**Kick-off: wheelchair guide robot**

A site integrator wants a small robot that leads a line of five occupied manual wheelchairs across a school's paved grounds, so that one helper can move a whole group. The first rider steers by a hand-held radio controller, supplied separately. We expect to build two a year, each set up for one site and carrying that site's name. This is a middle-priced product: spend on safety and grip, not on tooling.

**Towing**
- Five chairs, 400 kg in all, up a 3% grade: 300 N of pull at the first chair, on dry or wet asphalt, at 1 m/s.
- Kerb ramps of 1:12 with at most two chairs.
- Stop the full line from 1 m/s within 2 m, down 3%, in the wet.
- One and a half hours of driving per charge.

**The first chair**
- It has upright front frame tubes, 22 to 25.4 mm in diameter and 340 to 480 mm apart, free at about 270 mm above the ground.
- Its footrests reach 400 mm ahead of those tubes and must never touch the robot.
- It may stand 50 degrees to either side of the robot in a turn. The customer links the other chairs.

**Size**
- At most 600 mm wide when not indicating a turn, and 700 mm long without the link to the chair.
- The body stays under 700 mm high, so the first rider sees over it.
- At most 90 kg, for the site's trailer.

**People around it**
- Walkers must notice the line by something at least 1 m above the ground.
- Turns must show in full sun, past chairs 700 mm wide.
- It watches at least 150 degrees ahead.
- An emergency stop to ISO 13850 works without software, as does loss of radio.
- A dead robot can be pushed away.

**Upkeep**
- It lives outdoors in rain, but not in standing water.
- No lift over 10 kg when batteries are changed.

Processes and suppliers are open.

**Design reasoning**

**1. What five chairs ask of the tyres**

With 1.5% rolling resistance, the line needs 400 × 9.81 × (0.03 + 0.015) = 177 N. A start at 0.2 m/s² adds 80 N, so the 300 N in the brief has a margin. A robot of about 76 kg adds 76 × 9.81 × 0.03 = 22 N. The tyres must give 322 N. Two chairs on 1:12 ask only about 227 N.

**2. Two driven wheels in the middle, castors at the corners**

Two 180 mm wheels on one axle steer by their speed difference. A single steered driving wheel would need 322 × 0.09 = 29 N m for as long as the climb lasts, plus a steering drive. Two wheels share that at 14.5 N m each.

Each gearmotor is rated at 15 N m, or 2 × 15 / 0.09 = 333 N, and turns the wheel at 120 rpm, which is 1.13 m/s. The motors lie end to end with 16 mm between them. This sets the 422 mm track and the 500 mm body.

**3. Keeping the tyres loaded at the foot of a ramp**

The castors touch 199 mm ahead of the axle and 178 mm behind. At the foot of a 1:12 ramp, a rigidly mounted wheel would hang 199 × 178 / 377 / 12 = 7.8 mm in the air. So each drive swings on a steel arm and can drop 193 × sin 4° = 13.5 mm.

The arms turn about fore-and-aft axes. A trailing arm 150 mm long, with its pivot at the same 64 mm height, would change the tyre's load by 161 × 64 / 150 = 69 N under full pull. Here pull runs along the pivot axis and changes nothing.

Two springs of 5.2 N/mm, squeezed 42 mm, press with 219 N each. With about 39 N of the drive's own weight, a tyre carries 2 × 219 × 120 / 193 + 39 = 311 N.

**4. Grip before ballast**

The two tyres carry 622 N, so full pull asks for a friction of 322 / 622 = 0.52. Smooth polyurethane, at 0.45 or less in the wet, would give 280 N. I choose grooved rubber, at about 0.6 on wet asphalt: 373 N.

Bringing the demand down to 0.4 by weight alone needs 183 N more on the tyres. That is 19 kg, and it breaks the 90 kg limit. Two 1.2 kg steel blocks ahead of the axle only help to hold the front castors down against the pull.

**5. A frame that carries, a skin that covers**

An 8 mm floor plate and 25 × 25 × 2 mm steel tubes take the main loads. Thrust goes from the arm pivots through the floor and the rear uprights to a tow plate just inside the tail sheet.

Each wheel runs on its own shaft in two 6204 bearings, so the gearbox carries torque only. In a straight pull the outer bearing sees about 353 × 40 / 21 = 670 N. A side force of 190 N at the road adds 190 × 90 / 21 = 810 N; together that is under a quarter of its static rating.

The shells are 1.5 and 1.2 mm stainless sheet, which stands rain and daily knocks without paint.

**6. A fork that fits the chair**

One bar would need a rigid cross tube on the chair, which folding chairs lack. Two 19 × 2 mm stainless tubes reach the front frame tubes instead. With their screws slack they swing between 9.5 and 15 degrees, which sets the clamps about 332 to 489 mm apart.

Each tube cranks up 158 mm, from the low hitch to the chair. The bend stands about 112 mm off the line of pull: 152 N × 112 mm = 17 N m, or 41 MPa in a section of 412 mm³.

An M16 rod end lets the fork yaw 58 degrees before it meets rubber buffers. A headed pin with a clip frees it without tools.

**7. A sign above seated heads**

Lamps are weak in full sun, and on a low body the first chair hides them. Two polycarbonate blades, pivoted 547 mm up, stand raised while travelling. One drops level to show a turn, its tip 656 mm from the centreline.

Blade and name plate ask about 0.66 N m at level; the servo gives 1.05 N m for good. At the tip its stall torque is only 3.2 / 0.598 = 5.4 N. The name plates and the nose badge are blank, to take each site's lettering.

**8. Eyes in the nose**

The lidar sits in a recess behind a slot that ends just behind its axis, so it sees about 180 degrees. A depth camera looks over it, and six sonars cover the nose and corners.

**9. Power, stop and cables**

Two 12 V 26 Ah lead-acid blocks ride in a drawer over the axle. They are cheap, and their weight is useful there. The stop button, the radio relay and both brake-release switches lie in series. They feed the contactor's coil, the spring-applied brakes and the relay that powers the servos. A pull handle on the tail frees both brakes by cable.

Motor leads hang in free bows to the swinging arms. The master switch, the charge socket and two 10 A fuses sit on a tail plate that stays on the frame, so the lower shell lifts off without undoing them.

**Making two a year**
- Sheet and plate: laser-cut, then folded or rolled where needed; no press tools.
- Frame: sawn tube and plate, welded in a jig and painted.
- Shafts, pins and housings: turned. Chair clamps: milled. Mast posts and ballast: sawn bar. Signal blades: routed. Suspension springs: coiled. Drawbar tubes: bent. Controller board: soldered by hand.
- Camera mount, computer cradle, cable collar, name plates and badge: printed in PETG.
- Bought: gearmotors, tyres, castors, bearings, servos, sensors, batteries, switchgear and each site's film lettering.

**Assembly and service**
1. Weld and paint the frame; fit bushes, glides, ballast and castors.
2. Build each drive on the bench and slide it in from its side.
3. Fit the power parts, lidar and computer, then the tail plate and hitch.
4. Slide in the battery drawer and screw on its shoes.
5. Lower the first shell, fit the camera, bolt the mast through the deck, and lower the upper shell over the raised blades.
6. Pin on the drawbar.

For work on the drives, both shells and the mast come off. There is no side hatch; that is the price of a clean skin.

**Check against the brief**
The changes asked for below are not yet in the model that follows; the brakes of the robot and the last chair, the blades' springs, the drawbar's new bends and the splash protection hold up its release.
- 300 N up 3% at 1 m/s: to be tested. The robot's own rolling adds about 11 N to the 322 N, which uses up the rated 333 N and leaves no margin. If the motors overheat there, larger ones are needed. The steady climb with five chairs needs only about 210 N.
- Wet asphalt: met at a friction of 0.6, 373 N against 333 N. On worn wet asphalt at 0.5 the tyres give 311 N, short of full pull. Stiffer springs would lift the front castors, and more ballast to hold these down would overrun the rated 333 N, so I ask the buyer: will a five-chair start at 0.1 m/s², 177 + 40 + 22 + 11 + 8 = 258 N with the robot's own acceleration, do there? Wet tiles are for level towing only. Test on the site's own road.
- Front castors: I estimate only a few newtons left on them at full pull up 3%; to be tested. Work it out first from the weighed load on each castor; if nothing is left, weight must move forward.
- 1:12 with two chairs: met by the drives, 227 N against 333 N; traction to be tested.
- Stopping: missed in a turn. Straight ahead, (373 − 140) / 476 kg = 0.49 m/s², about 1.0 m plus reaction time. To be tested, also for chairs pushing the robot askew. At 50 degrees they would, with up to 400 × (0.49 + 0.29) = 312 N: the last chair needs a brake on the same stop circuit, and the robot's brakes must be weakened to about 100 N. That holds it alone on a 1:12 ramp, 76 × 9.81 / 12 = 62 N, and is near its own share, 76 × (0.49 + 0.29) = 59 N, so the chairs push with only (100 − 59) × 400 / 476 = 34 N. The chair brake's force, its grip in the wet and the stopping distance have to be worked out anew.
- Running time: about 160 W on the level, and 60% of 624 Wh gives 2.3 h; to be tested.
- Chair tubes: met, 332 to 489 mm apart, with lined jaws for 22 to 25.4 mm.
- Turn: met for room, 58 degrees; missed for grip at full pull. At 50 degrees, 300 × sin 50° × 253 / 422 adds 138 N to one tyre's 107 N, and in the wet it holds at most 187 N. Start the line straight. The controller must also hold each motor to its rated 15 N m, or 15 / 0.09 = 167 N at the tyre, and hold back both wheels when one gets there. The steady 177 N, with the robot's own rolling, asks 81 + 68 + 6 = 155 N along that tyre and 68 N across it, together 169 N. A turned start is thus kept to about 0.03 m/s², which asks 87 + 72 + 6 + 1 = 166 N along the tyre and 72 N across it, together 181 N; if the line stays turned, it takes about 33 s to reach 1 m/s. But the side force acts 64 mm below the arm's pivot and takes 72 × 64 / 193 = 24 N off that tyre's load. In the wet it then holds 287 × 0.6 = 172 N: missed for this start, and hardly enough for the steady 169 N, which is to be tested. On worn asphalt the tyre holds only 144 N, so turn sharply only on the level there. Whether the buyer can keep sharp turns off wet grades is still to be asked; if not, the hitch must move nearer the axle, and its place has to be worked out. Footrests: met for the body, about 260 mm clear with the buffers fully squeezed; missed for the drawbar. Its tubes come down to 112 mm above the road about 280 mm ahead of the clamps, where low footrests could meet them. They must run outside the footrests for the full 400 mm before they turn in and down; their stress and swing have to be worked out anew.
- Size: met with the power on, 500 mm wide, 616 mm long over camera mount and hitch, 605 mm high.
- Width and marker height without power, or after a stop: missed. The blades can sink level and then span 1,312 mm; they must be held up through a gate. A spring at each hub must raise the blade against its 0.66 N m and the dead servo's drag; measure that drag first, as the servo must still lower the blade.
- Mass: met on paper. The pieces add up to about 76 kg. Weigh the first one.
- Marker height: met with the power on, about 1.14 m. Turn sign: met for reach, 656 mm against the chairs' 350 mm; how well it shows in full sun is to be tested.
- View ahead: met, about 180 degrees.
- Stop without software, and on loss of radio: met in the circuit; ISO 13850 to be tested, once the circuit's performance level, at least c, has been worked out.
- Pushing a dead robot: to be tested. The brake release frees both wheels, and rolling takes about 11 N on the level. The drag of the gearmotors comes on top and has to be measured.
- Site's name: not met yet. The plates are blank until the buyer gives the name. Its lettering is then drawn, cut from outdoor vinyl film and stuck on before delivery.
- Rain: to be tested. The underside is open round the wheels, so the motors, driver and computer need splash guards or sealed types, which are still to be chosen.
- Battery lift: met, 8.2 kg a block.
- Cost: not costed.

design.py (build123d, millimetres) builds the pieces and their assembly, and ends with product, the parts list, where each made piece names the folder of its shop programs. Its other words: bodies: what moves as one, the first standing still; joins: how the copies of a body hold; joints: a tree, each at 0 in the pose drawn; stops: copies that meet at the end of a range; couples: gears, screws, belts and cables; rolls: how it runs on the floor; springs: their two ends; cables: drawn only; order: each copy with the way it comes from, and how far; show: about six seconds of the product at work; along: threaded on before the wire is fixed; yearly: how many are made in a year; spec: the ratings, loads, sizes and flows of such a product; drives: what moves each axis; unit: two parts of one bought reducer or screw. Part 1 of 4:

FILE: design.py
"""Wheelchair guide robot: a two-wheel tug in two stainless tiers, with two signal arms and a forked drawbar.

The nose points to -y, the robot's left is +x, and the origin lies on the floor under the drive axle.
"""

from math import cos, radians, sin, sqrt, tan

from build123d import *


SIDES = (1, -1)  # left, right
EDGE = 0.5  # lead-in chamfer on turned pieces
BREAK = 0.3  # chamfer on the free cut edges of the outer sheets and the floor plate, dressed after cutting
CLEAR = {3: 3.4, 4: 4.5, 5: 5.5, 6: 6.6, 8: 9, 16: 16.2}  # holes for screws
CLINCH_HOLE = {4: 5.4, 5: 6.4}  # self-clinching nuts

# Lower tier
SKIN = 1.5
HALF_WIDTH = 250
NOSE_R = 335  # about the middle of the drive axle
NOSE_ANGLE = 40  # each way, up to the corners
CORNER_R = 85
TAIL_Y = 210
TAIL_R = 35
SEAM_Y = 165
SKIRT_Z = 35
DECK_Z = 295
SLOT_ANGLE, SLOT_Z, SLOT_TOP = 30.5, 179, 230  # the lidar's slot
BAY_ANGLE, BAY_TOP, BAY_R = 21.4, 84, 8  # the opening in front of the computer
LIP_ANGLE, LIP_TOP = 26.3, 48
NOTCH_ANGLE = 15.4  # round the camera mount
SONAR_Z, SONAR_D, SONAR_FACE = 123, 22, 25
SONAR_ANGLES = (29.5, 58, 135)  # on the nose, the front corner and the rear corner
RECESS_Y, RECESS_FLAT = -250, 52
RECESS_CREASE, RECESS_END = (156, -274), (171, -285)
RECESS_LAND = 6  # floor and roof stand past the wall, for the weld
BUTTON_D, BUTTON_Y, BUTTON_X = 12, 190, (-128, -100)
TAIL_PLATE_HALF, TAIL_NOTCH_HALF, TAIL_NOTCH_TOP = 193, 175, 272  # the tail plate stays on the frame when the shell is lifted
SEAM_SCREWS = [(s * 184, z) for s in SIDES for z in (90, 255)]
DRIP = 8  # the deck stands out over the tail plate and the door
DOOR_HALF, DOOR_Z, DOOR_TOP = 111, 139.5, 292.5  # battery door
DOORWAY_HALF, DOORWAY_Z, DOORWAY_TOP = 93.5, 144.5, 288
DOOR_SCREWS = [(s * 103, z) for s in SIDES for z in (180, 255)]
FOAM_T, FOAM_SQUEEZED = 3, 2  # door gasket and strap pad
MASTER_AT, MASTER_D = (148, 235), 22  # master switch
FUSES_AT, FUSE_D = [(134, 190), (162, 190)], 12  # logic fuse and charge fuse
CHARGE_AT, CHARGE_D = (148, 150), 16  # charge socket
RELEASE_AT, RELEASE_D, RELEASE_PULL = (-148, 235), 16, 20  # the handle that frees both brakes
AERIAL_AT, AERIAL_D, AERIAL_OUT, AERIAL_L = (-203, 156), 12, 52, 150
TRUNK_Y, TRUNK_SIZE = -138, (156, 56)  # cable way between the tiers
COLLAR_WALL, COLLAR_FOOT, COLLAR_H = 3, 7, 12  # keeps rain out of the trunk
LOOM_X, LOOM_Y, CLIP_RISE = 198, (85, -10), 6.5  # cable clips under the deck
LOOM_UP_Y, LOOM_BORE, LOOM_HOLE = -85, 12, 16  # where the shell's leads rise through the deck
FRAME_CLIP_Y, FRAME_CLIP_Z, DROP_Y = (50, -70), 272, -135  # clips for the power leads, on the left rails
HOSE_AT, HOSE_D, GROMMET_D = (215, -140), 9, 14

# Upper tier
UPPER_SKIN = 1.2
LEDGE = 7
TOP_Z = 605
HOOD_EDGE_Y, HOOD_EDGE_R, HOOD_SLOPE = -122, 50, 62
HOOD_KNEE_Z, HOOD_KNEE_R, HOOD_BACK = 457, 200, 86
ARM_SLOT_ANGLES, ARM_SLOT_Z = (52, 66), 515
LID_BRIDGE = 56
STOP_DOWN, STOP_D, STOP_RING_T = 85, 22, 2  # stop button, down the slope
EAR_X, EAR_DOWN = 142, 52  # upper shell screws
FOOT_X, FOOT_Z = 120, 318
SOUND_AT = (-110, 385)
BADGE_Z, BADGE_T = 510, 3

# Camera and lidar
CAMERA_Z, CAMERA_W, CAMERA_H, CAMERA_DEEP, CAMERA_PITCH = 297, 90, 25, 25, 45
MOUNT_W, MOUNT_Z, MOUNT_TOP, MOUNT_PROUD, MOUNT_BEVEL = 171, 264, 313, 4, 12
MOUNT_BACK, MOUNT_LEDGE, LEDGE_T = 30.5, 50, 8  # behind the camera's face
USB_DEEP, USB_ROOM = 16, 66  # the camera's socket in its left end, and the half width that its plug needs
MOUNT_SCREWS = [(s * 76, -294) for s in SIDES]
LIDAR_Y, LIDAR_Z, LIDAR_D, LIDAR_H, LIDAR_PCD = -291, 174, 76, 41, 56
NOSE_POSTS, NOSE_POST_D = [(s * 108, -253) for s in SIDES], 12
SHELF_T = 3

# Frame
FLOOR_Z, FLOOR_T, FLOOR_HALF, FLOOR_TAIL = 29, 8, 146, 206
SPINE_HALF, NOTCH_HALF = 32, 60  # the floor is notched for the swing arms
TUBE, TUBE_WALL, TUBE_R = 25, 2, 3
RAIL_X = 105
FRONT_POST_Y, REAR_POST_Y, STUB_Y = -180, 189.5, 120
CROSS_Y = (-70, 75)
CROSS_TOP = 143
TIER_SCREWS = [(s * RAIL_X, y) for s in SIDES for y in (-160, -75)]
RIVET_NUT_D = 9
VENT_D = 4
PLATE_T = 6
LUG_HALF, LUG_TOP, LUG_T, CABLE_WAY = 34, 80, 12, (16, 11)
TOW_T, TOW_HALF, TOW_Z, TOW_TOP = 8, 113, 76, 139
BALLAST_X, BALLAST_Y, BALLAST_BAR, BALLAST_L, BALLAST_PITCH = 114, -131, 50, 60, 36  # weight for the tyres' grip
BALLAST_PIN_IN, BALLAST_HOLE_DEEP = 10, 12  # two spring pins locate each block
SPRING_PIN_D, SPRING_PIN_L, SPRING_PIN_WALL, SPRING_PIN_CHAMFER, SPRING_PIN_SLOT = 4, 16, 0.8, 0.75, 0.48  # ISO 8752, as fitted

# Castors: 50 mm wheel, top plate 60 x 60 with holes 48 apart
FRONT_CASTOR, REAR_CASTOR = (170, -222), (198, 155)
CASTOR_H, CASTOR_D, CASTOR_TRAIL, CASTOR_PLATE, CASTOR_PITCH, CASTOR_ROOM = 70, 50, 23, 60, 48, 52

# Drive wheels
WHEEL_D, WHEEL_W, TRACK = 180, 40, 422
RIM_D, DISH_D, DISH_DEEP = 140, 124, 15
TREAD_PITCH, TREAD_GROOVE, TREAD_DEEP, TREAD_BLOCKS = 9, 2, 3, 36  # grooves between the plain shoulders drain the tread
WEB_HOLES, WEB_HOLE_D, WEB_PCD = 6, 22, 84
RATIO = 25

# Drive modules. Each swings about a fore-and-aft axis, so neither pull nor braking changes its tyre's load.
PIVOT_X, PIVOT_Z, SWING, BUMP = 18, 64, 4, 3  # 13.5 mm of droop at the tyre; the foot of a 1:8 ramp asks 11.7
CHANNEL_T, CHANNEL_HALF, CHANNEL_Z, CHANNEL_X, EAR_R = 5, 52, 36, 38, 14
AIR_WINDOW_X, AIR_WINDOW = 88, (58, 44)
ARM_X, ARM_T, MOTOR_PLATE_TOP = 152, 8, 136
PILOT_D, GEAR_PCD = 50, 70
HOUSING_FLANGE_D, HOUSING_FLANGE_T, HOUSING_D, HOUSING_L, HOUSING_THROAT = 86, 8, 58, 44, 40
BEARING_IN, BEARING_OUT, BEARING_W, BEARING_SEAT = 20, 47, 14, 4  # 6204
CLIP_T, CLIP_GROOVE_D, CLIP_GROOVE_W = 1.75, 49.5, 1.85  # DIN 472, 47 x 1.75
SPACER_D, SPACER_L = 26, 7
STUB_D, STUB_L, COLLAR_L = 14, 26, 6
WHEEL_KEY, GEAR_KEY, KEY_L = (6, 3.5, 2.8), (5, 3, 2.3), 20  # DIN 6885: width, depth in the shaft, depth in the hub
KEY_END = 3
WASHER_D, WASHER_T, LOCK_T = 28, 4, 2
PIN_D, PIN_BORE, PIN_PLAY = 16, 8.5, 0.5
BUSH_D, BUSH_L, BUSH_FLANGE_D, BUSH_FLANGE_T = 22, 16, 28, 3
END_THREAD = 18
SPRING_X, SPRING_Y = 138, 84
SPRING_D, SPRING_WIRE, SPRING_COILS, SPRING_FREE = 26, 3, 13, 121  # they put the weight on the tyres; longer ones would lift the castors
SEAT_Z, WING_X, WING_Y, SEAT_SLOT = 85, 120, 99, (15, 11.5)
ROD_FLANGE_D, ROD_FLANGE_T, ROD_D, ROD_TAIL_D, ROD_WASHER_D, BUMP_RING_T = 26, 4, 17, 10, 18, 6
LEVER_X, LEVER_R, LEVER_ANGLE, LEVER_SWING, SHEATH_AT = 42, 46, 60, 25, (56, 10)  # the brake's hand release

# Batteries and power parts
BATTERY = (175, 166, 125)
POLE_X, POLE_PITCH, POLE_H = 71.5, 30, 121  # the poles of the two blocks face each other
LUG_RING_T, LUG_RISE, LUG_L = 1, 25, 15
MAIN_FUSE_AT, MAIN_FUSE = (58, 125), (36, 45, 13)  # from the drawer's middle
TRAY_T, TRAY_SIDE, TRAY_END, TRAY_PLAY = 2, 22, 34, 1.5
PACKING_T, PACKING_GAP = 6, 4  # foam at both ends takes up the blocks' tolerance
STRAP_W, STRAP_T, TONGUE_W, TONGUE_OUT, STUD_X, STUD_UP = 50, 4, 30, 6, 12, 20
PULL_W, PULL_OUT = 100, 22
GLIDE_X, GLIDE, SIDE_GLIDE = 70, (30, 19, 3), (1, 340, 19)
SHOE_X, SHOE_H, SHOE_T, SHOE_STUDS, SHOE_PLAY = (50, 112), 24, 8, (60, 76), 0.5  # the shoes run under the top rails and stop on the stub uprights
CONNECTOR_X, CONNECTOR_PITCH, CONNECTOR_L, CONNECTOR_FLANGE = -55, 40, 46, 3  # blind-mate pair at the drawer's front
DRIVER_AT, DRIVER_PITCH = (0, 135), (140, 56)
POWER_Y, POWER_PITCH = -122, 58
MINUS_X, CONTACTOR_X = -58, 48

# Computer in its cradle; the two slide out through the opening in the nose
COMPUTER_AT, COMPUTER = (24, -216), (128, 112, 40)
CRADLE_WALL, CRADLE_TOP, CRADLE_GAP = 8, 4, 0.3
CRADLE_SCREWS = [(-68.3, -72), (-15, 60.3), (15, -60.5), (68.3, -33)]  # from the computer's middle

# Mast
MAST_T, PANEL_T = 4, 3
POST, POST_X, POST_Y = 20, 150, (-186.5, -146)
TIER_HALF, TIER_FRONT, TIER_FLANGE_TOP = 170, -205, 332
BRIDGE_Z, BRIDGE_HALF, BRIDGE_LOW, BRIDGE_REAR, EAR_W = 582, 165, 500, -138, 46
SERVO_PLATE_T, SERVO_PLATE_Z = 4, (532, 552)
PANEL_Z, PANEL_HALF, PANEL_SCREW_Z = (330, 485), 160, (345, 470)
GUTTER_T, GUTTER_HALF, GUTTER_Z, GUTTER_FRONT, GUTTER_LIP = 1.5, 219, 499, -240, 15
GUTTER_SCREWS = [(s * 110, 513) for s in SIDES]
REST_X, DRAIN_X, DRAIN_D = 165, 192, 8

# Controller board and modules on the electronics plate, seen from behind
BOARD_AT, BOARD_SIZE, BOARD_PITCH, BOARD_T, BOARD_LIFT = (-65, 405), (140, 130), (130, 120), 1.6, 8
USB_Y, PLUG_H = 18, 7  # the microcontroller's socket at the left edge; height of the keyed sockets
BOARD_PLUGS = {
    "supply": (-52, -57), "contactor": (-41, -57), "left brake": (-29, -57), "right brake": (-15, -57), "driver": (2, -57), "sounder": (18, -57),
    "green button": (28, -57), "red button": (37, -57), "imu": (49, -57), "stop": (-50, 57), "radio": (-31, 57), "computer feed": (-14, 57),
    "servo feed": (-3, 57), "servo supply": (16, 57), "left servo": (32, 57), "right servo": (49, 57),
    **{f"sonar {k + 1}": (44 + 15 * (k % 2), 24 - 24 * (k // 2)) for k in range(6)},
}
MODULES = {  # place, screw pitch
    "Computer converter": ((50, 368), 62), "Servo converter": ((50, 445), 62),
    "Radio receiver": ((115, 445), 62), "Sounder": ((110, 385), 40), "Inertial sensor": ((105, 345), 36),
}

# Signal arms
SIGNAL_X, SIGNAL_Y, SIGNAL_Z = 58, -225, 547
SIGNAL_POSE, SIGNAL_RANGE = (79, 76), 85
BLADE_L, BLADE_W, BLADE_T, BLADE_R = 598, 52, 5, 8
PLATE_SPANS, NAME_T = ((198, 397), (268, 395)), 3  # name plates, from the pivot
HUB_D, HUB_T, HUB_PCD, DISC_T, BLADE_BORE, BLADE_HOLE = 40, 5, 28, 2, 10.2, 5
JOURNAL_D, JOURNAL_AT, JOURNAL_END, SHOULDER_D, FLAT_AT = 10, 8.5, 33, 13, 4.5
SMALL_OUT, SMALL_W = 22, 6  # 6900
CUP_D, CUP_LIP, CUP_THROAT, CUP_PCD = 44, 1.5, 19, 34
DRIVE_HUB_D, DRIVE_D, DRIVE_T, SET_SCREW_AT = 18, 42, 4, 28
HORN_R, HORN_PIN_D, DRIVE_SLOT_W, DRIVE_SLOT_PLAY = 16, 4, 4.1, 4  # the horn's pin finds its place in a slot, so the servo needn't be in line
SERVO_AT, SERVO_CASE, SERVO_AXIS, SERVO_PITCH, SERVO_EAR_T = 55, (40.4, 20), 10.1, (49.5, 10), 2.5  # standard hobby servo

# Hitch
HITCH_Y, HITCH_Z, HITCH_YAW, HITCH_PITCH = 253, 112, 58, 15
BUFFER_GIVE, HEEL_GIVE = 14, 9  # degrees into the rubber buffers
CLEVIS_T, CLEVIS_TIP, CLEVIS_GAP, CLEVIS_HALF, CLEVIS_BOLT_X = 5, 24, 32, 45, 30
HITCH_HEAD_D, HITCH_HEAD_T, HITCH_PIN_DOWN, HITCH_PIN_TIP, R_CLIP_D, R_CLIP_L, R_CLIP_HOLE = 26, 5, 62, 1.5, 3.2, 60, 3.5
HEEL_Y, HEEL_T, HEEL_W, HEEL_DOWN = 48, 8, 40, 50  # the heel's buffer bears on the pin's tail and keeps a free drawbar off the road
BALL_D, BALL_W, EYE_D, EYE_W, SHANK_D, SHANK_L = 28.58, 21, 42, 15, 16, 66  # rod end M16, ISO 12240-4 series K
NECK_D, NECK_L, HITCH_SPACER_D, SPIGOT_D, BALL_PLAY = 20.5, 4, 26, 20, 0.3
BUFFER_X, BUFFER_D, BUFFER_L = 85, 40, 40
SLEEVE_AT, SLEEVE_D, SLEEVE_L, SLEEVE_THREAD = 44, 25, 80, 26
GUSSET_T, GUSSET_SIDE = 5, [(37, HEEL_Y), (61, 160)]

# Drawbar
DRAWBAR_POSE = 8
BAR_D, BAR_WALL, BAR_R = 19, 2, 40
BAR_PIVOT, BAR_SPLAY = (27.5, 66), 10.5
SPLAY_RANGE, FORK_BOLTS, CORE_D, CORE_L = (9.5, 15), (14, 94), 14.8, 108  # each tube swings out, for chairs 330 to 490 wide
BAR_LOW, BAR_RISE, BAR_CRANK, BAR_HIGH = 568, 158, 60, 168
CLAMP_W, CLAMP_H, CLAMP_L, CAP_L = 50, 40, 56, 22
JAW, JAW_R, JAW_GAP, LINER_BORE = 26, 8.5, 8, 22  # lined vee jaws, for wheelchair tubes of 22 to 25.4
CLAMP_PITCH = (39, 22)
CRADLE_W, CRADLE_END, CRADLE_R, BAR_END, LOCK_PIN_AT, LOCK_PIN_HOLE = 19.6, 19, 4.5, 25, 42, 6.2
CLAMP_SWING, BAR_HOLE = 15, 7  # each way about the lock pin; the wide hole lets the two splayed pins swing together


def sind(angle):
    return sin(radians(angle))


def cosd(angle):
    return cos(radians(angle))


def tand(angle):
    return tan(radians(angle))


# Sizes that follow
CORNER_X = HALF_WIDTH - CORNER_R
NOSE_FLAT = (CORNER_X - (NOSE_R - CORNER_R) * sind(NOSE_ANGLE)) / cosd(NOSE_ANGLE)  # straight between two rolled bends
CORNER_Y = NOSE_FLAT * sind(NOSE_ANGLE) - (NOSE_R - CORNER_R) * cosd(NOSE_ANGLE)
SKIRT_TOP = DECK_Z - SKIN
HOOD_KNEE_Y = HOOD_EDGE_Y + (TOP_Z - HOOD_KNEE_Z) / tand(HOOD_SLOPE)
FLOOR_TOP = FLOOR_Z + FLOOR_T
AXLE_Z = WHEEL_D / 2
RAIL_TOP = CROSS_TOP + TUBE
TRAY_Z = CROSS_TOP + GLIDE[2]
TOP_RAIL_Z = SKIRT_TOP - TUBE
TUBES = {
    "Front upright": TOP_RAIL_Z - FLOOR_TOP, "Rear upright": CROSS_TOP - FLOOR_TOP, "Stub upright": TOP_RAIL_Z - RAIL_TOP,
    "Middle rail": REAR_POST_Y - FRONT_POST_Y, "Top rail": STUB_Y - FRONT_POST_Y + TUBE, "Crossmember": 2 * RAIL_X + TUBE, "Tie": 2 * RAIL_X - TUBE,
}
SHAFT_X = ARM_X + ARM_T + BEARING_SEAT
CLIP_AT = BEARING_SEAT + 2 * BEARING_W + SPACER_L
WHEEL_X = (TRACK - WHEEL_W) / 2
SHAFT_L = WHEEL_X + WHEEL_W - SHAFT_X - 0.5
WHEEL_KEY_AT, GEAR_KEY_AT = SHAFT_L - KEY_END - KEY_L / 2, KEY_END + KEY_L / 2 - COLLAR_L - STUB_L
EAR_Y = CHANNEL_HALF + CHANNEL_T
LUG_Y = EAR_Y + PIN_PLAY + BUSH_FLANGE_T
PIN_L = BUSH_L + 2 * PIN_PLAY
SPRING_L = RAIL_TOP - ROD_FLANGE_T - SEAT_Z
ROD_REACH = SPRING_X - PIVOT_X + ROD_WASHER_D / 2
ROD_SHOULDER = round(RAIL_TOP - PIVOT_Z - (SEAT_Z - PIVOT_Z + ROD_REACH * sind(BUMP)) / cosd(BUMP) - BUMP_RING_T, 1)
ROD_L = round(RAIL_TOP - PIVOT_Z - (SEAT_Z - CHANNEL_T - PIVOT_Z - ROD_REACH * sind(SWING)) / cosd(SWING), 1)
DOOR_Y = TAIL_Y + SKIN + FOAM_SQUEEZED
TRAY_L = 2 * (BATTERY[1] + PACKING_GAP + TRAY_T)
TRAY_Y = DOOR_Y - STRAP_T - TRAY_L / 2
BATTERY_TOP = TRAY_T + BATTERY[2]  # this and the next two, from the tray's underside
STRAP_TOP = BATTERY_TOP + FOAM_SQUEEZED + STRAP_T
SHOE_TOP = TOP_RAIL_Z - SHOE_PLAY - TRAY_Z
DRAWER_TRAVEL = STUB_Y - TUBE / 2 - TRAY_Y + TRAY_L / 2
LOOM_Z = SKIRT_TOP - CLIP_RISE
LEVER_TIP = (LEVER_R * cosd(LEVER_ANGLE), LEVER_R * sind(LEVER_ANGLE))
PULL_WAY = (Vector(SHEATH_AT) - Vector(LEVER_TIP)).normalized()
MAST_Z = DECK_Z + MAST_T
POST_L = BRIDGE_Z - MAST_T - MAST_Z
WEB_Y = SIGNAL_Y + JOURNAL_AT + 2 * SMALL_W
SERVO_MID = SERVO_CASE[0] / 2 - SERVO_AXIS
CONNECTOR_Y = TRAY_Y - TRAY_L / 2 - CONNECTOR_L
CONNECTOR_SCREWS = [CONNECTOR_X + s * CONNECTOR_PITCH / 2 for s in SIDES]
TOW_SCREWS = [s * x for x in (CLEVIS_BOLT_X, BUFFER_X) for s in SIDES]
BALLAST_SCREWS = [(s * BALLAST_X + e * BALLAST_PITCH / 2, BALLAST_Y) for s in SIDES for e in SIDES]
BALLAST_PINS = [(s * BALLAST_X, BALLAST_Y + e * BALLAST_PITCH / 2) for s in SIDES for e in SIDES]
CLEVIS_TOP = CLEVIS_GAP / 2 + CLEVIS_T
R_CLIP_Z = -CLEVIS_TOP - 2.5
CRADLE_FLOOR = round((BAR_D / 2 + (CLAMP_L - LOCK_PIN_AT) * sind(CLAMP_SWING)) / cosd(CLAMP_SWING), 1)
BAR_L = BAR_LOW + BAR_RISE / tand(BAR_CRANK) + BAR_HIGH
BAR_CORNERS = [(0, 0, 0), (0, BAR_LOW, 0), (0, BAR_L - BAR_HIGH, BAR_RISE), (0, BAR_L, BAR_RISE)]

UP = (Align.CENTER, Align.CENTER, Align.MIN)
DOWN = (Align.CENTER, Align.CENTER, Align.MAX)
CUT = Mode.SUBTRACT


def at(origin, z=(0, 0, 1), x=None):
    """The place whose z and x axes point these ways."""
    return Location(Plane(origin, x_dir=x, z_dir=z))


def grid(x_pitch, y_pitch):
    return [(i * x_pitch / 2, j * y_pitch / 2) for i in SIDES for j in SIDES]


def ring(pcd, count=4, start=45):
    return [(pcd / 2 * cosd(start + k * 360 / count), pcd / 2 * sind(start + k * 360 / count)) for k in range(count)]


def outline(points, radius=0):
    """A flat shape through these corners."""
    with BuildSketch() as shape:
        with BuildLine():
            Polyline(*points, close=True)
        make_face()
        if radius:
            fillet(shape.vertices(), radius)
    return shape.sketch


def stepped(start, *steps):
    """Half section of a round piece along z, from steps of (diameter, z at its end)."""
    points = [(0, start)]
    for d, end in steps:
        points += [(d / 2, points[-1][1]), (d / 2, end)]
    return Plane.XZ * outline(points + [(0, points[-1][1])])


def rims(shape, *circles):
    """The round edges about z at these (diameter, z)."""
    return [e for e in shape.edges().filter_by(GeomType.CIRCLE) for d, z in circles
            if abs(e.radius - d / 2) < 0.002 and (e.arc_center - Vector(0, 0, z)).length < 0.002]


def cut_edges(sheet, t):
    """The edges along both faces of a sheet where it was cut. Round holes are left out: clinch nuts need them square."""
    cuts = sheet.faces().filter_by(lambda f: 2 * f.area < t * sum(e.length for e in f.edges()) and not any(e.is_closed for e in f.edges()))
    return cuts.edges().filter_by(lambda e: sum(e in f.edges() for f in cuts) == 1)


def off_seam(*neighbours):
    """Picks the edges that are not welded to these pieces; the seams stay square."""
    return lambda edge: all(piece.distance_to(edge @ 0.5) > BREAK for piece in neighbours)


def shifted(corners, by):
    """The corners of a line that runs this far to the left of the given one."""
    points = [Vector(*c) for c in corners]
    lefts = [Vector(0, 0, 1).cross(b - a).normalized() for a, b in zip(points, points[1:])]
    return [p + (a + b) * (by / (1 + a.dot(b))) for p, a, b in zip(points, lefts[:1] + lefts, lefts + lefts[-1:])]


def bent(corners, t, radii):
    """Section of a bent sheet that lies to the left of these corners, with an inside radius for each bend."""
    right, left = [Vector(*c) for c in corners], shifted(corners, t)
    with BuildSketch() as section:
        add(outline(right + left[::-1]))
        for k, r in enumerate(radii, 1):
            turns_left = (right[k] - right[k - 1]).cross(right[k + 1] - right[k]).Z > 0
            for corner, radius in ((right[k], r + t * turns_left), (left[k], r + t * (not turns_left))):
                fillet(section.vertices().sort_by_distance(corner)[0], radius)
    return section.sketch


# ---------------------------------------------------------------- lower shell

def on_skin(angle, z, side=1, inset=0):
    """A place on the skin, with z pointing out; the angle is taken from straight ahead."""
    x, y, r = (0, 0, NOSE_R) if angle <= NOSE_ANGLE else (CORNER_X, CORNER_Y, CORNER_R) if angle <= 90 else (HALF_WIDTH - TAIL_R, TAIL_Y - TAIL_R, TAIL_R)
    way = Vector(side * sind(angle), -cosd(angle), 0)
    return at(Vector(side * x, y, z) + way * (r - inset), way, (0, 0, 1))


def on_tail(x, z, out=0):
    return at((x, TAIL_Y + out, z), (0, 1, 0), (-1, 0, 0))


def on_plate(x, z, out=0):
    """A place on the tail plate, which lies on the tail panel."""
    return on_tail(x, z, SKIN + out)


def plan(inset):
    """The body from above, this far inside the lower skin."""
    nose, corner, half = NOSE_R - inset, CORNER_R - inset, HALF_WIDTH - inset
    with BuildSketch() as shape:
        with BuildLine():
            ThreePointArc(*[(nose * sind(a), -nose * cosd(a)) for a in (-NOSE_ANGLE, 0, NOSE_ANGLE)])
            for s in SIDES:
                arc = [(s * (CORNER_X + corner * sind(a)), CORNER_Y - corner * cosd(a)) for a in (NOSE_ANGLE, 60, 90)]
                Line((s * nose * sind(NOSE_ANGLE), -nose * cosd(NOSE_ANGLE)), arc[0])
                ThreePointArc(*arc)
                Line(arc[-1], (s * half, TAIL_Y - inset))
            Line((-half, TAIL_Y - inset), (half, TAIL_Y - inset))
        make_face()
        fillet(shape.vertices().group_by(Axis.Y)[-1], TAIL_R - inset)
    return shape.sketch


def window(start, end, low, high, radius=0, centre=(0, 0), r=NOSE_R):
    """What is cut from a rolled skin, square to the sheet, between two angles and two heights."""
    with BuildPart() as cutter:
        with BuildSketch(Plane((*centre, 0), x_dir=(sind(start), -cosd(start), 0), z_dir=(-cosd(start), -sind(start), 0))):
            with Locations((r, (low + high) / 2)):
                Rectangle(30, high - low)
        revolve(axis=Axis((*centre, 0), (0, 0, 1)), revolution_arc=end - start)
        if radius:
            fillet(cutter.edges().filter_by(GeomType.LINE).group_by(Axis.Z)[-1], radius)
    return cutter.part


def make_skirt(dressed=True):
    with BuildPart() as skirt:
        with BuildSketch(Plane.XY.offset(SKIRT_Z)):
            add(plan(0))
            add(plan(SKIN), mode=CUT)
        extrude(amount=SKIRT_TOP - SKIRT_Z)
        split(bisect_by=Plane.XZ.offset(-SEAM_Y), keep=Keep.TOP)
        add(window(-SLOT_ANGLE, SLOT_ANGLE, SLOT_Z, SLOT_TOP), mode=CUT)
        add(window(-BAY_ANGLE, BAY_ANGLE, 0, BAY_TOP, BAY_R), mode=CUT)
        add(window(-LIP_ANGLE, LIP_ANGLE, 0, LIP_TOP), mode=CUT)
        add(window(-NOTCH_ANGLE, NOTCH_ANGLE, MOUNT_Z - 0.5, DECK_Z), mode=CUT)
        with Locations(*[on_skin(a, SONAR_Z, s) for a in SONAR_ANGLES[:2] for s in SIDES]):
            Cylinder(SONAR_D / 2 + 0.15, 12, mode=CUT)
        if dressed:
            chamfer(cut_edges(skirt, SKIN).filter_by(off_seam(make_tail_panel(False), Pos(0, 0, SKIRT_TOP) * make_deck(False))), BREAK)
    return skirt.part


def make_tail_panel(dressed=True):
    with BuildPart() as panel:
        with BuildSketch(Plane.XY.offset(SKIRT_Z)):
            add(plan(0))
            add(plan(SKIN), mode=CUT)
        extrude(amount=SKIRT_TOP - SKIRT_Z)
        split(bisect_by=Plane.XZ.offset(-SEAM_Y), keep=Keep.BOTTOM)
        with Locations(*[on_skin(SONAR_ANGLES[2], SONAR_Z, s) for s in SIDES]):
            Cylinder(SONAR_D / 2 + 0.15, 12, mode=CUT)
        with BuildSketch(Plane.XZ.offset(-TAIL_Y)):
            RectangleRounded(2 * TAIL_NOTCH_HALF, TAIL_NOTCH_TOP, 5, align=(Align.CENTER, Align.MIN))  # passes over all that the tail plate carries
            RectangleRounded(2 * DOORWAY_HALF + 4, DOORWAY_TOP, 2, align=(Align.CENTER, Align.MIN))
            with Locations(AERIAL_AT):
                Circle(AERIAL_D / 2 + 0.15)
            with Locations(*SEAM_SCREWS):
                Circle(CLINCH_HOLE[5] / 2)
        extrude(amount=SKIN, mode=CUT)
        if dressed:
            chamfer(cut_edges(panel, SKIN).filter_by(off_seam(make_skirt(False), Pos(0, 0, SKIRT_TOP) * make_deck(False))), BREAK)
    return panel.part


def doorway():
    with BuildSketch() as opening:
        with Locations((0, (DOORWAY_Z + DOORWAY_TOP) / 2)):
            RectangleRounded(2 * DOORWAY_HALF, DOORWAY_TOP - DOORWAY_Z, 2)
    return opening.sketch


def make_tail_plate(dressed=True):
    with BuildPart() as plate:
        with BuildSketch(Plane.XZ.offset(-TAIL_Y)):
            with Locations((0, SKIRT_Z)):
                RectangleRounded(2 * TAIL_PLATE_HALF, SKIRT_TOP - 0.5 - SKIRT_Z, 4, align=(Align.CENTER, Align.MIN))
            add(doorway(), mode=CUT)
            for place, d in ((MASTER_AT, MASTER_D), (CHARGE_AT, CHARGE_D), (RELEASE_AT, RELEASE_D), *[(p, FUSE_D) for p in FUSES_AT]):
                with Locations(place):
                    Circle(d / 2 + 0.15, mode=CUT)
            for places, d in ((DOOR_SCREWS, CLINCH_HOLE[5]), (SEAM_SCREWS, CLEAR[5]), ([(x, HITCH_Z) for x in TOW_SCREWS], CLEAR[8])):
                with Locations(*places):
                    Circle(d / 2, mode=CUT)
        extrude(amount=-SKIN)
        if dressed:
            chamfer(cut_edges(plate, SKIN), BREAK)
    return plate.part


def round_trunk(by):
    """The trunk's outline, this much larger all round."""
    with BuildSketch() as shape:
        RectangleRounded(*[size + 2 * by for size in TRUNK_SIZE], 10 + by)
    return shape.sketch


def make_trunk_collar():
    """It is bedded in sealant on the deck, and keeps the leads off the cut edge."""
    with BuildPart() as collar:
        extrude(round_trunk(COLLAR_FOOT), COLLAR_WALL)
        extrude(round_trunk(COLLAR_WALL), COLLAR_H)
        extrude(round_trunk(0), COLLAR_H, mode=CUT)
    return collar.part


def make_deck(dressed=True):
    with BuildPart() as deck:
        with BuildSketch():
            add(plan(0))
            with Locations((0, TAIL_Y)):
                RectangleRounded(2 * TAIL_PLATE_HALF, 2 * DRIP, 6)
            with Locations((0, -NOSE_R)):
                Rectangle(MOUNT_W + 1, 2 * MOUNT_BACK + 1, mode=CUT)
                RectangleRounded(2 * USB_ROOM, 2 * MOUNT_BACK + 50, 5, mode=CUT)  # for the camera's screws and cable
            with Locations((0, TRUNK_Y)):
                add(round_trunk(1), mode=CUT)
            with Locations(*TIER_SCREWS, *[(s * POST_X, y) for s in SIDES for y in POST_Y]):
                Circle(7, mode=CUT)
            with Locations(HOSE_AT):
                Circle(GROMMET_D / 2, mode=CUT)
            with Locations(*[(s * LOOM_X, LOOM_UP_Y) for s in SIDES]):
                Circle(LOOM_HOLE / 2, mode=CUT)
            with Locations(*MOUNT_SCREWS):
                Circle(CLINCH_HOLE[4] / 2, mode=CUT)
            with Locations(*[(x, BUTTON_Y) for x in BUTTON_X]):
                Circle(BUTTON_D / 2 + 0.15, mode=CUT)
        extrude(amount=SKIN)
        if dressed:
            chamfer(cut_edges(deck, SKIN).filter_by(lambda e: e.center().Z > BREAK or e.center().Y > TAIL_Y), BREAK)  # on top, and under the drip lip
    return deck.part


def recess_line():
    half = [(RECESS_FLAT, RECESS_Y), RECESS_CREASE, RECESS_END]
    return [(-x, y) for x, y in half[::-1]] + half


def recess_plan():
    """The lidar's recess from above, up to the inside of the skirt."""
    back = shifted(recess_line(), SKIN + RECESS_LAND)
    with BuildSketch() as shape:
        add(outline(back + [(s * (back[-1].X + 10), y) for s, y in ((1, back[-1].Y - 10), (1, -NOSE_R), (-1, -NOSE_R), (-1, back[-1].Y - 10))]))
        Circle(NOSE_R - SKIN, mode=Mode.INTERSECT)
    return shape.sketch


def make_lidar_roof():
    with BuildPart() as roof:
        extrude(recess_plan(), SKIN, dir=(0, 0, 1))
    return roof.part


def make_lidar_floor():
    with BuildPart() as floor:
        extrude(recess_plan(), SKIN, dir=(0, 0, 1))
        with Locations((0, LIDAR_Y, 0)):
            Hole(LIDAR_D / 2 + 1)
            Box(LIDAR_D / 2, LIDAR_D, 10, align=(Align.CENTER, Align.MAX, Align.CENTER), mode=CUT)
    return floor.part


def make_lidar_wall():
    with BuildPart() as wall:
        extrude(bent(recess_line(), SKIN, [2] * 4), SLOT_TOP - SLOT_Z, dir=(0, 0, 1))
    return wall.part


def door_shape():
    with BuildSketch() as shape:
        with Locations((0, (DOOR_Z + DOOR_TOP) / 2)):
            RectangleRounded(2 * DOOR_HALF, DOOR_TOP - DOOR_Z, 6)
        with Locations(*DOOR_SCREWS):
            Circle(CLEAR[5] / 2, mode=CUT)
    return shape.sketch


def make_battery_door(dressed=True):
    with BuildPart() as door:
        extrude(door_shape(), SKIN)
        with Locations(*[(s * STUD_X, TRAY_Z + STUD_UP) for s in SIDES]):
            Hole(CLEAR[5] / 2)
        if dressed:
            chamfer(cut_edges(door, SKIN), BREAK)
    return door.part


def make_door_gasket():
    with BuildPart() as gasket:
        extrude(door_shape(), FOAM_T)
        extrude(doorway(), FOAM_T, mode=CUT)
    return gasket.part


def make_door_pull():
    """Its origin lies on the door, between the two studs."""
    with BuildPart() as pull:
        extrude(Plane.YZ * bent([(PULL_OUT, 31), (PULL_OUT, 13), (0, 13), (0, -11)], TRAY_T, [TRAY_T] * 2), PULL_W / 2, both=True)
        fillet(pull.edges().filter_by(Axis.Y).group_by(Axis.Z)[-1], 8)
        with Locations(*[at((s * STUD_X, 0, 0), (0, 1, 0)) for s in SIDES]):
            Hole(CLEAR[5] / 2)
    return pull.part


# ---------------------------------------------------------------- upper shell

def on_slope(x, down, inset=0):
    """A place on the hood's slope, this far down from its upper corner, with z pointing out."""
    way = Vector(0, sind(HOOD_SLOPE), cosd(HOOD_SLOPE))
    return at(Vector(x, HOOD_EDGE_Y + down * cosd(HOOD_SLOPE), TOP_Z - down * sind(HOOD_SLOPE)) - way * inset, way, (1, 0, 0))


def on_back(x, z, inset=0):
    way = Vector(0, sind(HOOD_BACK), cosd(HOOD_BACK))
    return at(Vector(x, HOOD_KNEE_Y + (HOOD_KNEE_Z - z) / tand(HOOD_BACK), z) - way * inset, way, (1, 0, 0))


def hood_line():
    """The hood's outside from the side, as (y, z), from below the deck to beyond the nose."""
    return [(on_back(0, DECK_Z - 10).position.Y, DECK_Z - 10), (HOOD_KNEE_Y, HOOD_KNEE_Z), (HOOD_EDGE_Y, TOP_Z), (-NOSE_R, TOP_Z)]


def make_upper_skin(dressed=True):
    with BuildPart() as skin:
        with BuildSketch(Plane.XY.offset(DECK_Z)):
            add(plan(LEDGE))
            add(plan(LEDGE + UPPER_SKIN), mode=CUT)
        extrude(amount=TOP_Z - DECK_Z)
        with BuildSketch(Plane.YZ) as side:
            under = shifted(hood_line(), UPPER_SKIN)
            add(outline(under + [(-NOSE_R, DECK_Z - 10)]))
            for corner, r in zip(under[1:3], (HOOD_KNEE_R, HOOD_EDGE_R)):
                fillet(side.vertices().sort_by_distance(corner)[0], r)
        extrude(amount=HALF_WIDTH, both=True, mode=Mode.INTERSECT)
        add(window(-NOTCH_ANGLE, NOTCH_ANGLE, 0, MOUNT_TOP + 0.5, MOUNT_BEVEL), mode=CUT)
        for s in SIDES:
            add(window(*sorted(s * a for a in ARM_SLOT_ANGLES), ARM_SLOT_Z, TOP_Z, centre=(s * CORNER_X, CORNER_Y), r=CORNER_R - LEDGE), mode=CUT)
        if dressed:
            chamfer(cut_edges(skin, UPPER_SKIN).filter_by(off_seam(make_hood(False))), BREAK)
    return skin.part


def make_hood(dressed=True):
    front, rear = (on_skin(a, 0, inset=LEDGE).position.Y for a in ARM_SLOT_ANGLES)
    with BuildPart() as hood:
        extrude(Plane.YZ * bent(hood_line(), UPPER_SKIN, (HOOD_KNEE_R, HOOD_EDGE_R)), HALF_WIDTH, both=True)
        extrude(Plane.XY.offset(DECK_Z) * plan(LEDGE), TOP_Z, dir=(0, 0, 1), mode=Mode.INTERSECT)
        with BuildSketch(Plane.XY.offset(TOP_Z)):
            with Locations(*[(s * (LID_BRIDGE + HALF_WIDTH) / 2, (front + rear) / 2) for s in SIDES]):
                RectangleRounded(HALF_WIDTH, rear - front, 3)
        extrude(amount=-UPPER_SKIN, mode=CUT)
        with Locations(on_slope(0, STOP_DOWN)):
            Cylinder(STOP_D / 2 + 0.15, 6, mode=CUT)  # 22.3 panel hole
        with Locations(*[p for s in SIDES for p in (on_slope(s * EAR_X, EAR_DOWN), on_back(s * FOOT_X, FOOT_Z))]):
            Cylinder(CLEAR[5] / 2, 6, mode=CUT)
        with Locations(on_back(*SOUND_AT)), Locations((0, 0), *ring(18, 6)):
            Cylinder(2, 6, mode=CUT)  # lets the sounder out
        if dressed:
            chamfer(cut_edges(hood, UPPER_SKIN).filter_by(off_seam(make_upper_skin(False))), BREAK)
    return hood.part


def make_badge():
    """The blank shield on the nose; its back lies on the upper skin."""
    with BuildPart() as badge:
        with BuildSketch() as shape:
            with BuildLine():
                for s in SIDES:
                    ThreePointArc((0, 93), (s * 25, 60), (s * 31, 33))
                    Polyline((s * 31, 33), (s * 46, 36), (s * 41, 28), (s * 41, 24))
                ThreePointArc((-41, 24), (0, 0), (41, 24))
            make_face()
            fillet(shape.vertices(), 1.2)
        extrude(amount=2 * BADGE_T, both=True)
        split(bisect_by=Plane.XY.offset(BADGE_T), keep=Keep.BOTTOM)
        with Locations((0, 0, LEDGE - NOSE_R)):
            Cylinder(NOSE_R - LEDGE, 200, rotation=(90, 0, 0), mode=CUT)
    return badge.part


def make_camera_mount():
    """Its origin is the middle of the camera's face."""
    low, top, shoulder = MOUNT_Z - CAMERA_Z, MOUNT_TOP - CAMERA_Z, MOUNT_TOP - CAMERA_Z - MOUNT_BEVEL
    face = NOSE_R + MOUNT_PROUD
    with BuildPart() as mount:
        with BuildSketch(Plane.XZ.offset(-MOUNT_LEDGE)):
            half = [(MOUNT_W / 2, low), (MOUNT_W / 2, shoulder), (MOUNT_W / 2 - MOUNT_BEVEL, top)]
            add(outline(half + [(-x, z) for x, z in half[::-1]], 2))
        extrude(amount=MOUNT_LEDGE + MOUNT_PROUD)
        front = outline([(0, low), (face - MOUNT_PROUD, low), (face, low + MOUNT_PROUD), (face, shoulder), (NOSE_R - LEDGE + 3, top), (0, top)])
        revolve(Plane((0, NOSE_R, 0), x_dir=(0, -1, 0), z_dir=(-1, 0, 0)) * front, Axis((0, NOSE_R, 0), (0, 0, 1)), mode=Mode.INTERSECT)
        with Locations((0, MOUNT_BACK, DECK_Z - CAMERA_Z)):
            Box(MOUNT_W, MOUNT_LEDGE, MOUNT_TOP, align=(Align.CENTER, Align.MIN, Align.MAX), mode=CUT)  # the ledges lie on the deck
            Box(2 * USB_ROOM, MOUNT_LEDGE, MOUNT_TOP, align=(Align.CENTER, Align.MIN, Align.CENTER), mode=CUT)
            with Locations((0, 0, LEDGE_T)):
                Box(MOUNT_W, MOUNT_LEDGE, MOUNT_TOP, align=(Align.CENTER, Align.MIN, Align.MIN), mode=CUT)
        with BuildSketch(Plane.XZ.offset(-CAMERA_DEEP)):
            SlotOverall(CAMERA_W + 0.8, CAMERA_H + 0.8)
        extrude(amount=MOUNT_LEDGE, mode=CUT)
        for proud in (0, MOUNT_PROUD + 1):  # the bevel round the camera
            with BuildSketch(Plane.XZ.offset(proud)):
                SlotOverall(CAMERA_W + 0.8 + 2 * proud, CAMERA_H + 0.8 + 2 * proud)
        loft(ruled=True, mode=CUT)
        with Locations((USB_ROOM, USB_DEEP - 8, 0)):
            Box(USB_ROOM - CAMERA_W / 2 + 4, MOUNT_LEDGE, 10, align=(Align.MAX, Align.MIN, Align.CENTER), mode=CUT)  # for the angled USB-C plug
        with BuildSketch(Plane.XZ):
            with Locations(*[(s * CAMERA_PITCH / 2, 0) for s in SIDES]):
                Circle(CLEAR[3] / 2)
        extrude(amount=-MOUNT_LEDGE, mode=CUT)
        with Locations(*[(x, y + NOSE_R, top) for x, y in MOUNT_SCREWS]):
            Hole(CLEAR[4] / 2)
    return mount.part


# ---------------------------------------------------------------- frame

def floor_threads():
    """Where screws go into the floor plate from above: all M4."""
    power = [(x, POWER_Y + s * POWER_PITCH / 2) for x in (MINUS_X, CONTACTOR_X) for s in SIDES]
    return power + [(DRIVER_AT[0] + x, DRIVER_AT[1] + y) for x, y in grid(*DRIVER_PITCH)]


def make_floor_plate(dressed=True):
    with BuildPart() as plate:
        with BuildSketch() as shape:
            with Locations((0, FLOOR_TAIL)):
                RectangleRounded(2 * FLOOR_HALF, 2 * NOSE_R, 8, align=(Align.CENTER, Align.MAX))
            Circle(NOSE_R, mode=Mode.INTERSECT)  # the lip under the nose
            with Locations(*[(s * FRONT_CASTOR[0], FRONT_CASTOR[1]) for s in SIDES]):
                Circle(CASTOR_ROOM, mode=CUT)
            fillet(shape.vertices().filter_by(lambda v: v.Y < 0 and abs(v.X) > FLOOR_HALF - 1), 2)
            with Locations(*[(s * (SPINE_HALF + FLOOR_HALF / 2), 0) for s in SIDES]):
                RectangleRounded(FLOOR_HALF, 2 * NOTCH_HALF, 6, mode=CUT)
            fillet(shape.vertices().filter_by(lambda v: abs(v.Y) < NOTCH_HALF + 1 and abs(v.X) > FLOOR_HALF - 1), 6)
        extrude(amount=FLOOR_T)
        for places, d in ((floor_threads(), 4), (NOSE_POSTS, CLEAR[5]), (BALLAST_SCREWS, CLEAR[6]), (BALLAST_PINS, CLEAR[SPRING_PIN_D]),
                          ([(COMPUTER_AT[0] + x, COMPUTER_AT[1] + y) for x, y in CRADLE_SCREWS], CLEAR[4])):
            with Locations(*places):
                Hole(d / 2)
        if dressed:
            mouths = plate.faces().sort_by(Axis.Z)[0].inner_wires().edges()
            chamfer(cut_edges(plate, FLOOR_T) + mouths, BREAK)
    return plate.part


def tube(length, holes=(), d=VENT_D):
    """Square tube along z, with holes in its +x wall."""
    with BuildPart() as piece:
        with BuildSketch():
            RectangleRounded(TUBE, TUBE, TUBE_R)
            RectangleRounded(TUBE - 2 * TUBE_WALL, TUBE - 2 * TUBE_WALL, TUBE_R - TUBE_WALL, mode=CUT)
        extrude(amount=length)
        for z in holes:
            with Locations(at((TUBE / 2, 0, z), (1, 0, 0))):
                Hole(d / 2, TUBE / 2)
    return piece.part


def make_front_upright():
    return tube(TUBES["Front upright"], [TUBES["Front upright"] - 2 * TUBE])  # vented for welding


def make_rear_upright():
    return tube(TUBES["Rear upright"], [TUBES["Rear upright"] / 2])


def make_stub_upright():
    return tube(TUBES["Stub upright"], [TUBES["Stub upright"] / 2])


def make_middle_rail():
    return tube(TUBES["Middle rail"])

def make_top_rail():
    return tube(TUBES["Top rail"], [y - FRONT_POST_Y + TUBE / 2 for x, y in TIER_SCREWS if x > 0], RIVET_NUT_D)


def make_crossmember():
    return tube(TUBES["Crossmember"])


def make_tie():
    return tube(TUBES["Tie"], [TUBES["Tie"] / 2])


def castor_plate(castor, post_y, rear_edge):
    """A plate over the castor, notched round the front and the outside of an upright; its origin is the swivel axis."""
    half = CASTOR_PLATE / 2 + 3
    inner, outer, front = RAIL_X - TUBE / 2 + 2 - castor[0], RAIL_X + TUBE / 2 - castor[0], post_y - TUBE / 2 - castor[1]
    with BuildPart() as plate:
        with BuildSketch() as shape:
            add(outline([(inner, front), (inner, front - 20), (-half, -half), (half, -half), (half, half), (outer + 14, rear_edge - castor[1]), (outer, rear_edge - castor[1]), (outer, front)]))
            fillet(shape.vertices().filter_by(lambda v: v.X > outer + 1), 8)
        extrude(amount=PLATE_T)
        with Locations(*grid(CASTOR_PITCH, CASTOR_PITCH)):
            Hole(3)  # M6
    return plate.part


def make_front_castor_plate():
    return castor_plate(FRONT_CASTOR, FRONT_POST_Y, FRONT_POST_Y + 6)


def make_rear_castor_plate():
    return castor_plate(REAR_CASTOR, REAR_POST_Y, REAR_POST_Y + 9)


def make_pivot_lug():
    """It stands across the floor's spine and carries a bush of each swing arm; its origin lies between the two, and y points up."""
    low = FLOOR_TOP - PIVOT_Z
    with BuildPart() as lug:
        with BuildSketch() as shape:
            with Locations((0, low)):
                Rectangle(2 * LUG_HALF, LUG_TOP - FLOOR_TOP, align=(Align.CENTER, Align.MIN))
                fillet(shape.vertices().group_by(Axis.Y)[-1], 14)
                RectangleRounded(CABLE_WAY[0], 2 * CABLE_WAY[1], 4, mode=CUT)  # for the driver's supply
        extrude(amount=LUG_T)
        with Locations(*[(s * PIVOT_X, 0) for s in SIDES]):
            Hole(BUSH_D / 2)
        chamfer(lug.faces().sort_by(Axis.Z)[-1].edges().filter_by(lambda e: e.is_closed), EDGE)
    return lug.part


def make_spring_bracket():
    with BuildPart() as bracket:
        with BuildSketch():
            root = RAIL_X - TUBE / 2 + 6 - SPRING_X
            add(outline([(root, -18), (root + 20, -18), (ROD_FLANGE_D / 2, -13), (ROD_FLANGE_D / 2, 13), (root + 20, 18), (root, 18)], 4))
            Circle(CLEAR[8] / 2, mode=CUT)
        extrude(amount=PLATE_T)
    return bracket.part


def make_tow_plate():
    with BuildPart() as plate:
        with BuildSketch():
            with Locations((0, (TOW_Z + TOW_TOP) / 2 - HITCH_Z)):
                RectangleRounded(2 * TOW_HALF, TOW_TOP - TOW_Z, 4)
        extrude(amount=TOW_T)
        with Locations(*[(x, 0) for x in TOW_SCREWS]):
            Hole(4)  # M8
    return plate.part


def make_plug_plate():
    """It stands out from the right front upright; its origin is the middle of the battery plug."""
    root, tip = RAIL_X - TUBE / 2 + CONNECTOR_X, -CONNECTOR_PITCH / 2 - 10
    with BuildPart() as plate:
        with BuildSketch() as shape:
            add(outline([(tip, -13), (root, -13), (root, 13), (tip, 13)]))
            fillet(shape.vertices().group_by(Axis.X)[0], 6)
        extrude(amount=PLATE_T)
        with Locations(*[(s * CONNECTOR_PITCH / 2, 0) for s in SIDES]):
            Hole(2.5)  # M5
    return plate.part


def make_ballast_block(drill_points=True):
    """Square bar along z, which lies on its +x face. It sits ahead of the axle, and holds the nose down against the drawbar's pull."""
    with BuildPart() as block:
        Box(BALLAST_BAR, BALLAST_BAR, BALLAST_L, align=UP)
        with Locations(at((BALLAST_BAR / 2, 0, BALLAST_L / 2), (1, 0, 0), (0, 0, 1))):
            with Locations(*ring(BALLAST_PITCH, 2, 0)):
                Hole(3, BALLAST_HOLE_DEEP)  # M6
            with Locations(*ring(BALLAST_PITCH, 2, 90)):
                Hole(SPRING_PIN_D / 2, BALLAST_HOLE_DEEP)
                if drill_points:
                    with Locations((0, 0, -BALLAST_HOLE_DEEP)):
                        Cone(0, SPRING_PIN_D / 2, 0.3 * SPRING_PIN_D, align=DOWN, mode=CUT)
    return block.part


# ---------------------------------------------------------------- drive module

def make_swing_arm():
    """A channel under the gearmotor, with a wing for each spring. Its origin lies on the pivot, in the middle; x points outward."""
    t, low, under = CHANNEL_T, CHANNEL_Z - PIVOT_Z, SEAT_Z - CHANNEL_T - PIVOT_Z
    start, wing, end = CHANNEL_X - PIVOT_X, WING_X - PIVOT_X, ARM_X + ARM_T - PIVOT_X
    with BuildPart() as arm:
        channel = bent([(-EAR_Y, under), (-EAR_Y, low), (EAR_Y, low), (EAR_Y, under)], t, [t] * 2)
        extrude(Plane.YZ.offset(-EAR_R) * channel, wing + EAR_R, dir=(1, 0, 0))
        with BuildSketch(Plane.XZ):
            with BuildLine():
                Polyline((0, -EAR_R), (start, low + 2 * t + 2), (start, low), (wing, low), (wing, under - 2 * t), (0, EAR_R))
                ThreePointArc((0, EAR_R), (-EAR_R, 0), (0, -EAR_R))
            make_face()
            Circle(CLEAR[8] / 2, mode=CUT)
        extrude(amount=EAR_Y, both=True, mode=Mode.INTERSECT)
        hat = bent([(-WING_Y, under), (-EAR_Y, under), (-EAR_Y, low), (EAR_Y, low), (EAR_Y, under), (WING_Y, under)], t, [t] * 4)
        extrude(Plane.YZ.offset(wing) * hat, end - wing, dir=(1, 0, 0))
        fillet(arm.edges().filter_by(Axis.Z).filter_by(lambda e: abs(e.center().Y) > WING_Y - 1), 8)
        with BuildSketch():
            with Locations(*[(SPRING_X - PIVOT_X, s * SPRING_Y) for s in SIDES]):
                SlotOverall(*SEAT_SLOT)
            with Locations((AIR_WINDOW_X - PIVOT_X, 0)):
                RectangleRounded(*AIR_WINDOW, 8)  # air for the motor
        extrude(amount=PIVOT_Z, both=True, mode=CUT)
    return arm.part


def make_motor_plate():
    """It is welded into the swing arm's outer end. Its origin is the wheel's axle, and y points up."""
    with BuildPart() as plate:
        with BuildSketch() as shape:
            with Locations((0, MOTOR_PLATE_TOP - AXLE_Z)):
                Rectangle(2 * CHANNEL_HALF, MOTOR_PLATE_TOP - CHANNEL_Z - CHANNEL_T, align=(Align.CENTER, Align.MAX))
            fillet(shape.vertices().group_by(Axis.Y)[-1], 44)
            fillet(shape.vertices().group_by(Axis.Y)[0], CHANNEL_T + 1)
        extrude(amount=ARM_T)
        Hole(PILOT_D / 2)
        chamfer(rims(plate, (PILOT_D, 0), (PILOT_D, ARM_T)), EDGE)
        with Locations(*ring(GEAR_PCD)):
            Hole(CLEAR[6] / 2)
    return plate.part


def make_pivot_pin():
    """A sleeve that its screw clamps to the swing arm's ear."""
    with BuildPart() as pin:
        Cylinder((PIN_D - 0.06) / 2, PIN_L, align=UP)
        Hole(PIN_BORE / 2)
        chamfer(rims(pin, (PIN_D - 0.06, 0), (PIN_D - 0.06, PIN_L)), EDGE)
    return pin.part


def make_end_washer():
    with BuildPart() as washer:
        Cylinder(WASHER_D / 2, WASHER_T, align=UP)
        Hole(CLEAR[8] / 2)
    return washer.part


def make_spring_rod():
    """It hangs from z = 0. The rubber ring under its shoulder and the washer at its tip stop the swing arm."""
    with BuildPart() as rod:
        revolve(stepped(-ROD_L, (ROD_TAIL_D, -ROD_SHOULDER), (ROD_D, -ROD_FLANGE_T), (ROD_FLANGE_D, 0)), Axis.Z)
        chamfer(rims(rod, (ROD_TAIL_D, -ROD_L), (ROD_FLANGE_D, 0)), EDGE)
        Hole(4, END_THREAD)  # M8
        with Locations((0, 0, -ROD_L)):
            Hole(3, 14)  # M6
    return rod.part


def make_spring():
    with BuildPart() as spring:
        Cylinder(SPRING_D / 2, SPRING_L, align=UP)
        Hole(SPRING_D / 2 - SPRING_WIRE)
    return spring.part


def make_bearing_housing():
    with BuildPart() as housing:
        revolve(stepped(-3, (PILOT_D - 0.04, 0), (HOUSING_FLANGE_D, HOUSING_FLANGE_T), (HOUSING_D, HOUSING_L)), Axis.Z)
        revolve(stepped(-3, (HOUSING_THROAT, BEARING_SEAT), (BEARING_OUT, CLIP_AT), (CLIP_GROOVE_D, CLIP_AT + CLIP_GROOVE_W), (BEARING_OUT, HOUSING_L)), Axis.Z, mode=CUT)
        chamfer(rims(housing, (PILOT_D - 0.04, -3), (HOUSING_D, HOUSING_L), (BEARING_OUT, HOUSING_L), (HOUSING_FLANGE_D, 0), (HOUSING_FLANGE_D, HOUSING_FLANGE_T)), EDGE)
        with Locations(*ring(GEAR_PCD)):
            Hole(CLEAR[6] / 2)
    return housing.part


def make_wheel_shaft():
    """Its origin is the shoulder behind the inner bearing; the keyseats face +x."""
    start = -COLLAR_L - STUB_L
    with BuildPart() as shaft:
        revolve(stepped(start, (STUB_D - 0.02, -COLLAR_L), (SPACER_D, 0), (BEARING_IN + 0.01, CLIP_AT - BEARING_SEAT), (BEARING_IN - 0.02, SHAFT_L)), Axis.Z)
        chamfer(rims(shaft, (STUB_D - 0.02, start), (BEARING_IN - 0.02, SHAFT_L), (SPACER_D, -COLLAR_L)), EDGE)
        with Locations((0, 0, SHAFT_L)):
            Hole(4, END_THREAD)  # M8
        for d, z, (width, depth, _) in ((BEARING_IN, WHEEL_KEY_AT, WHEEL_KEY), (STUB_D, GEAR_KEY_AT, GEAR_KEY)):
            with BuildSketch(Plane((d / 2 - depth, 0, z), x_dir=(0, 0, 1), z_dir=(1, 0, 0))):
                SlotOverall(KEY_L, width)
            extrude(amount=width, mode=CUT)
    return shaft.part


def make_shaft_spacer():
    with BuildPart() as spacer:
        Cylinder(SPACER_D / 2, SPACER_L, align=UP)
        Hole(BEARING_IN / 2 + 0.1)
        chamfer(rims(spacer, (SPACER_D, 0), (SPACER_D, SPACER_L)), EDGE)
    return spacer.part


def make_wheel_centre():
    with BuildPart() as centre:
        Cylinder(RIM_D / 2, WHEEL_W, align=UP)
        Hole(DISH_D / 2, DISH_DEEP)
        Hole(BEARING_IN / 2)
        chamfer(rims(centre, (RIM_D, 0), (RIM_D, WHEEL_W), (DISH_D, 0), (BEARING_IN, DISH_DEEP)), EDGE)
        Box(BEARING_IN / 2 + WHEEL_KEY[2], WHEEL_KEY[0], WHEEL_W, align=(Align.MIN, Align.CENTER, Align.MIN), mode=CUT)
        with Locations(*ring(WEB_PCD, WEB_HOLES, 30)):
            Hole(WEB_HOLE_D / 2)
    return centre.part


# ---------------------------------------------------------------- nose and battery drawer

def make_nose_post():
    with BuildPart() as post:
        Cylinder(NOSE_POST_D / 2, LIDAR_Z - SHELF_T - FLOOR_TOP, align=UP)
        with Locations((0, 0, 0), (0, 0, LIDAR_Z - SHELF_T - FLOOR_TOP)):
            Hole(2.5, 13)  # M5
    return post.part


def make_lidar_shelf():
    """Its origin is the lidar's axis."""
    x, y = NOSE_POSTS[0][0], NOSE_POSTS[0][1] - LIDAR_Y
    with BuildPart() as shelf:
        with BuildSketch():
            half = [(24, -34), (x + 12, y - 10), (x + 12, y + 14)]
            add(outline(half + [(-a, b) for a, b in half[::-1]], 6))
            Circle(7, mode=CUT)  # for the lidar's plug
            with Locations(*ring(LIDAR_PCD)):
                Circle(CLEAR[3] / 2, mode=CUT)
            with Locations((x, y), (-x, y)):
                Circle(CLEAR[5] / 2, mode=CUT)
        extrude(amount=SHELF_T)
    return shelf.part
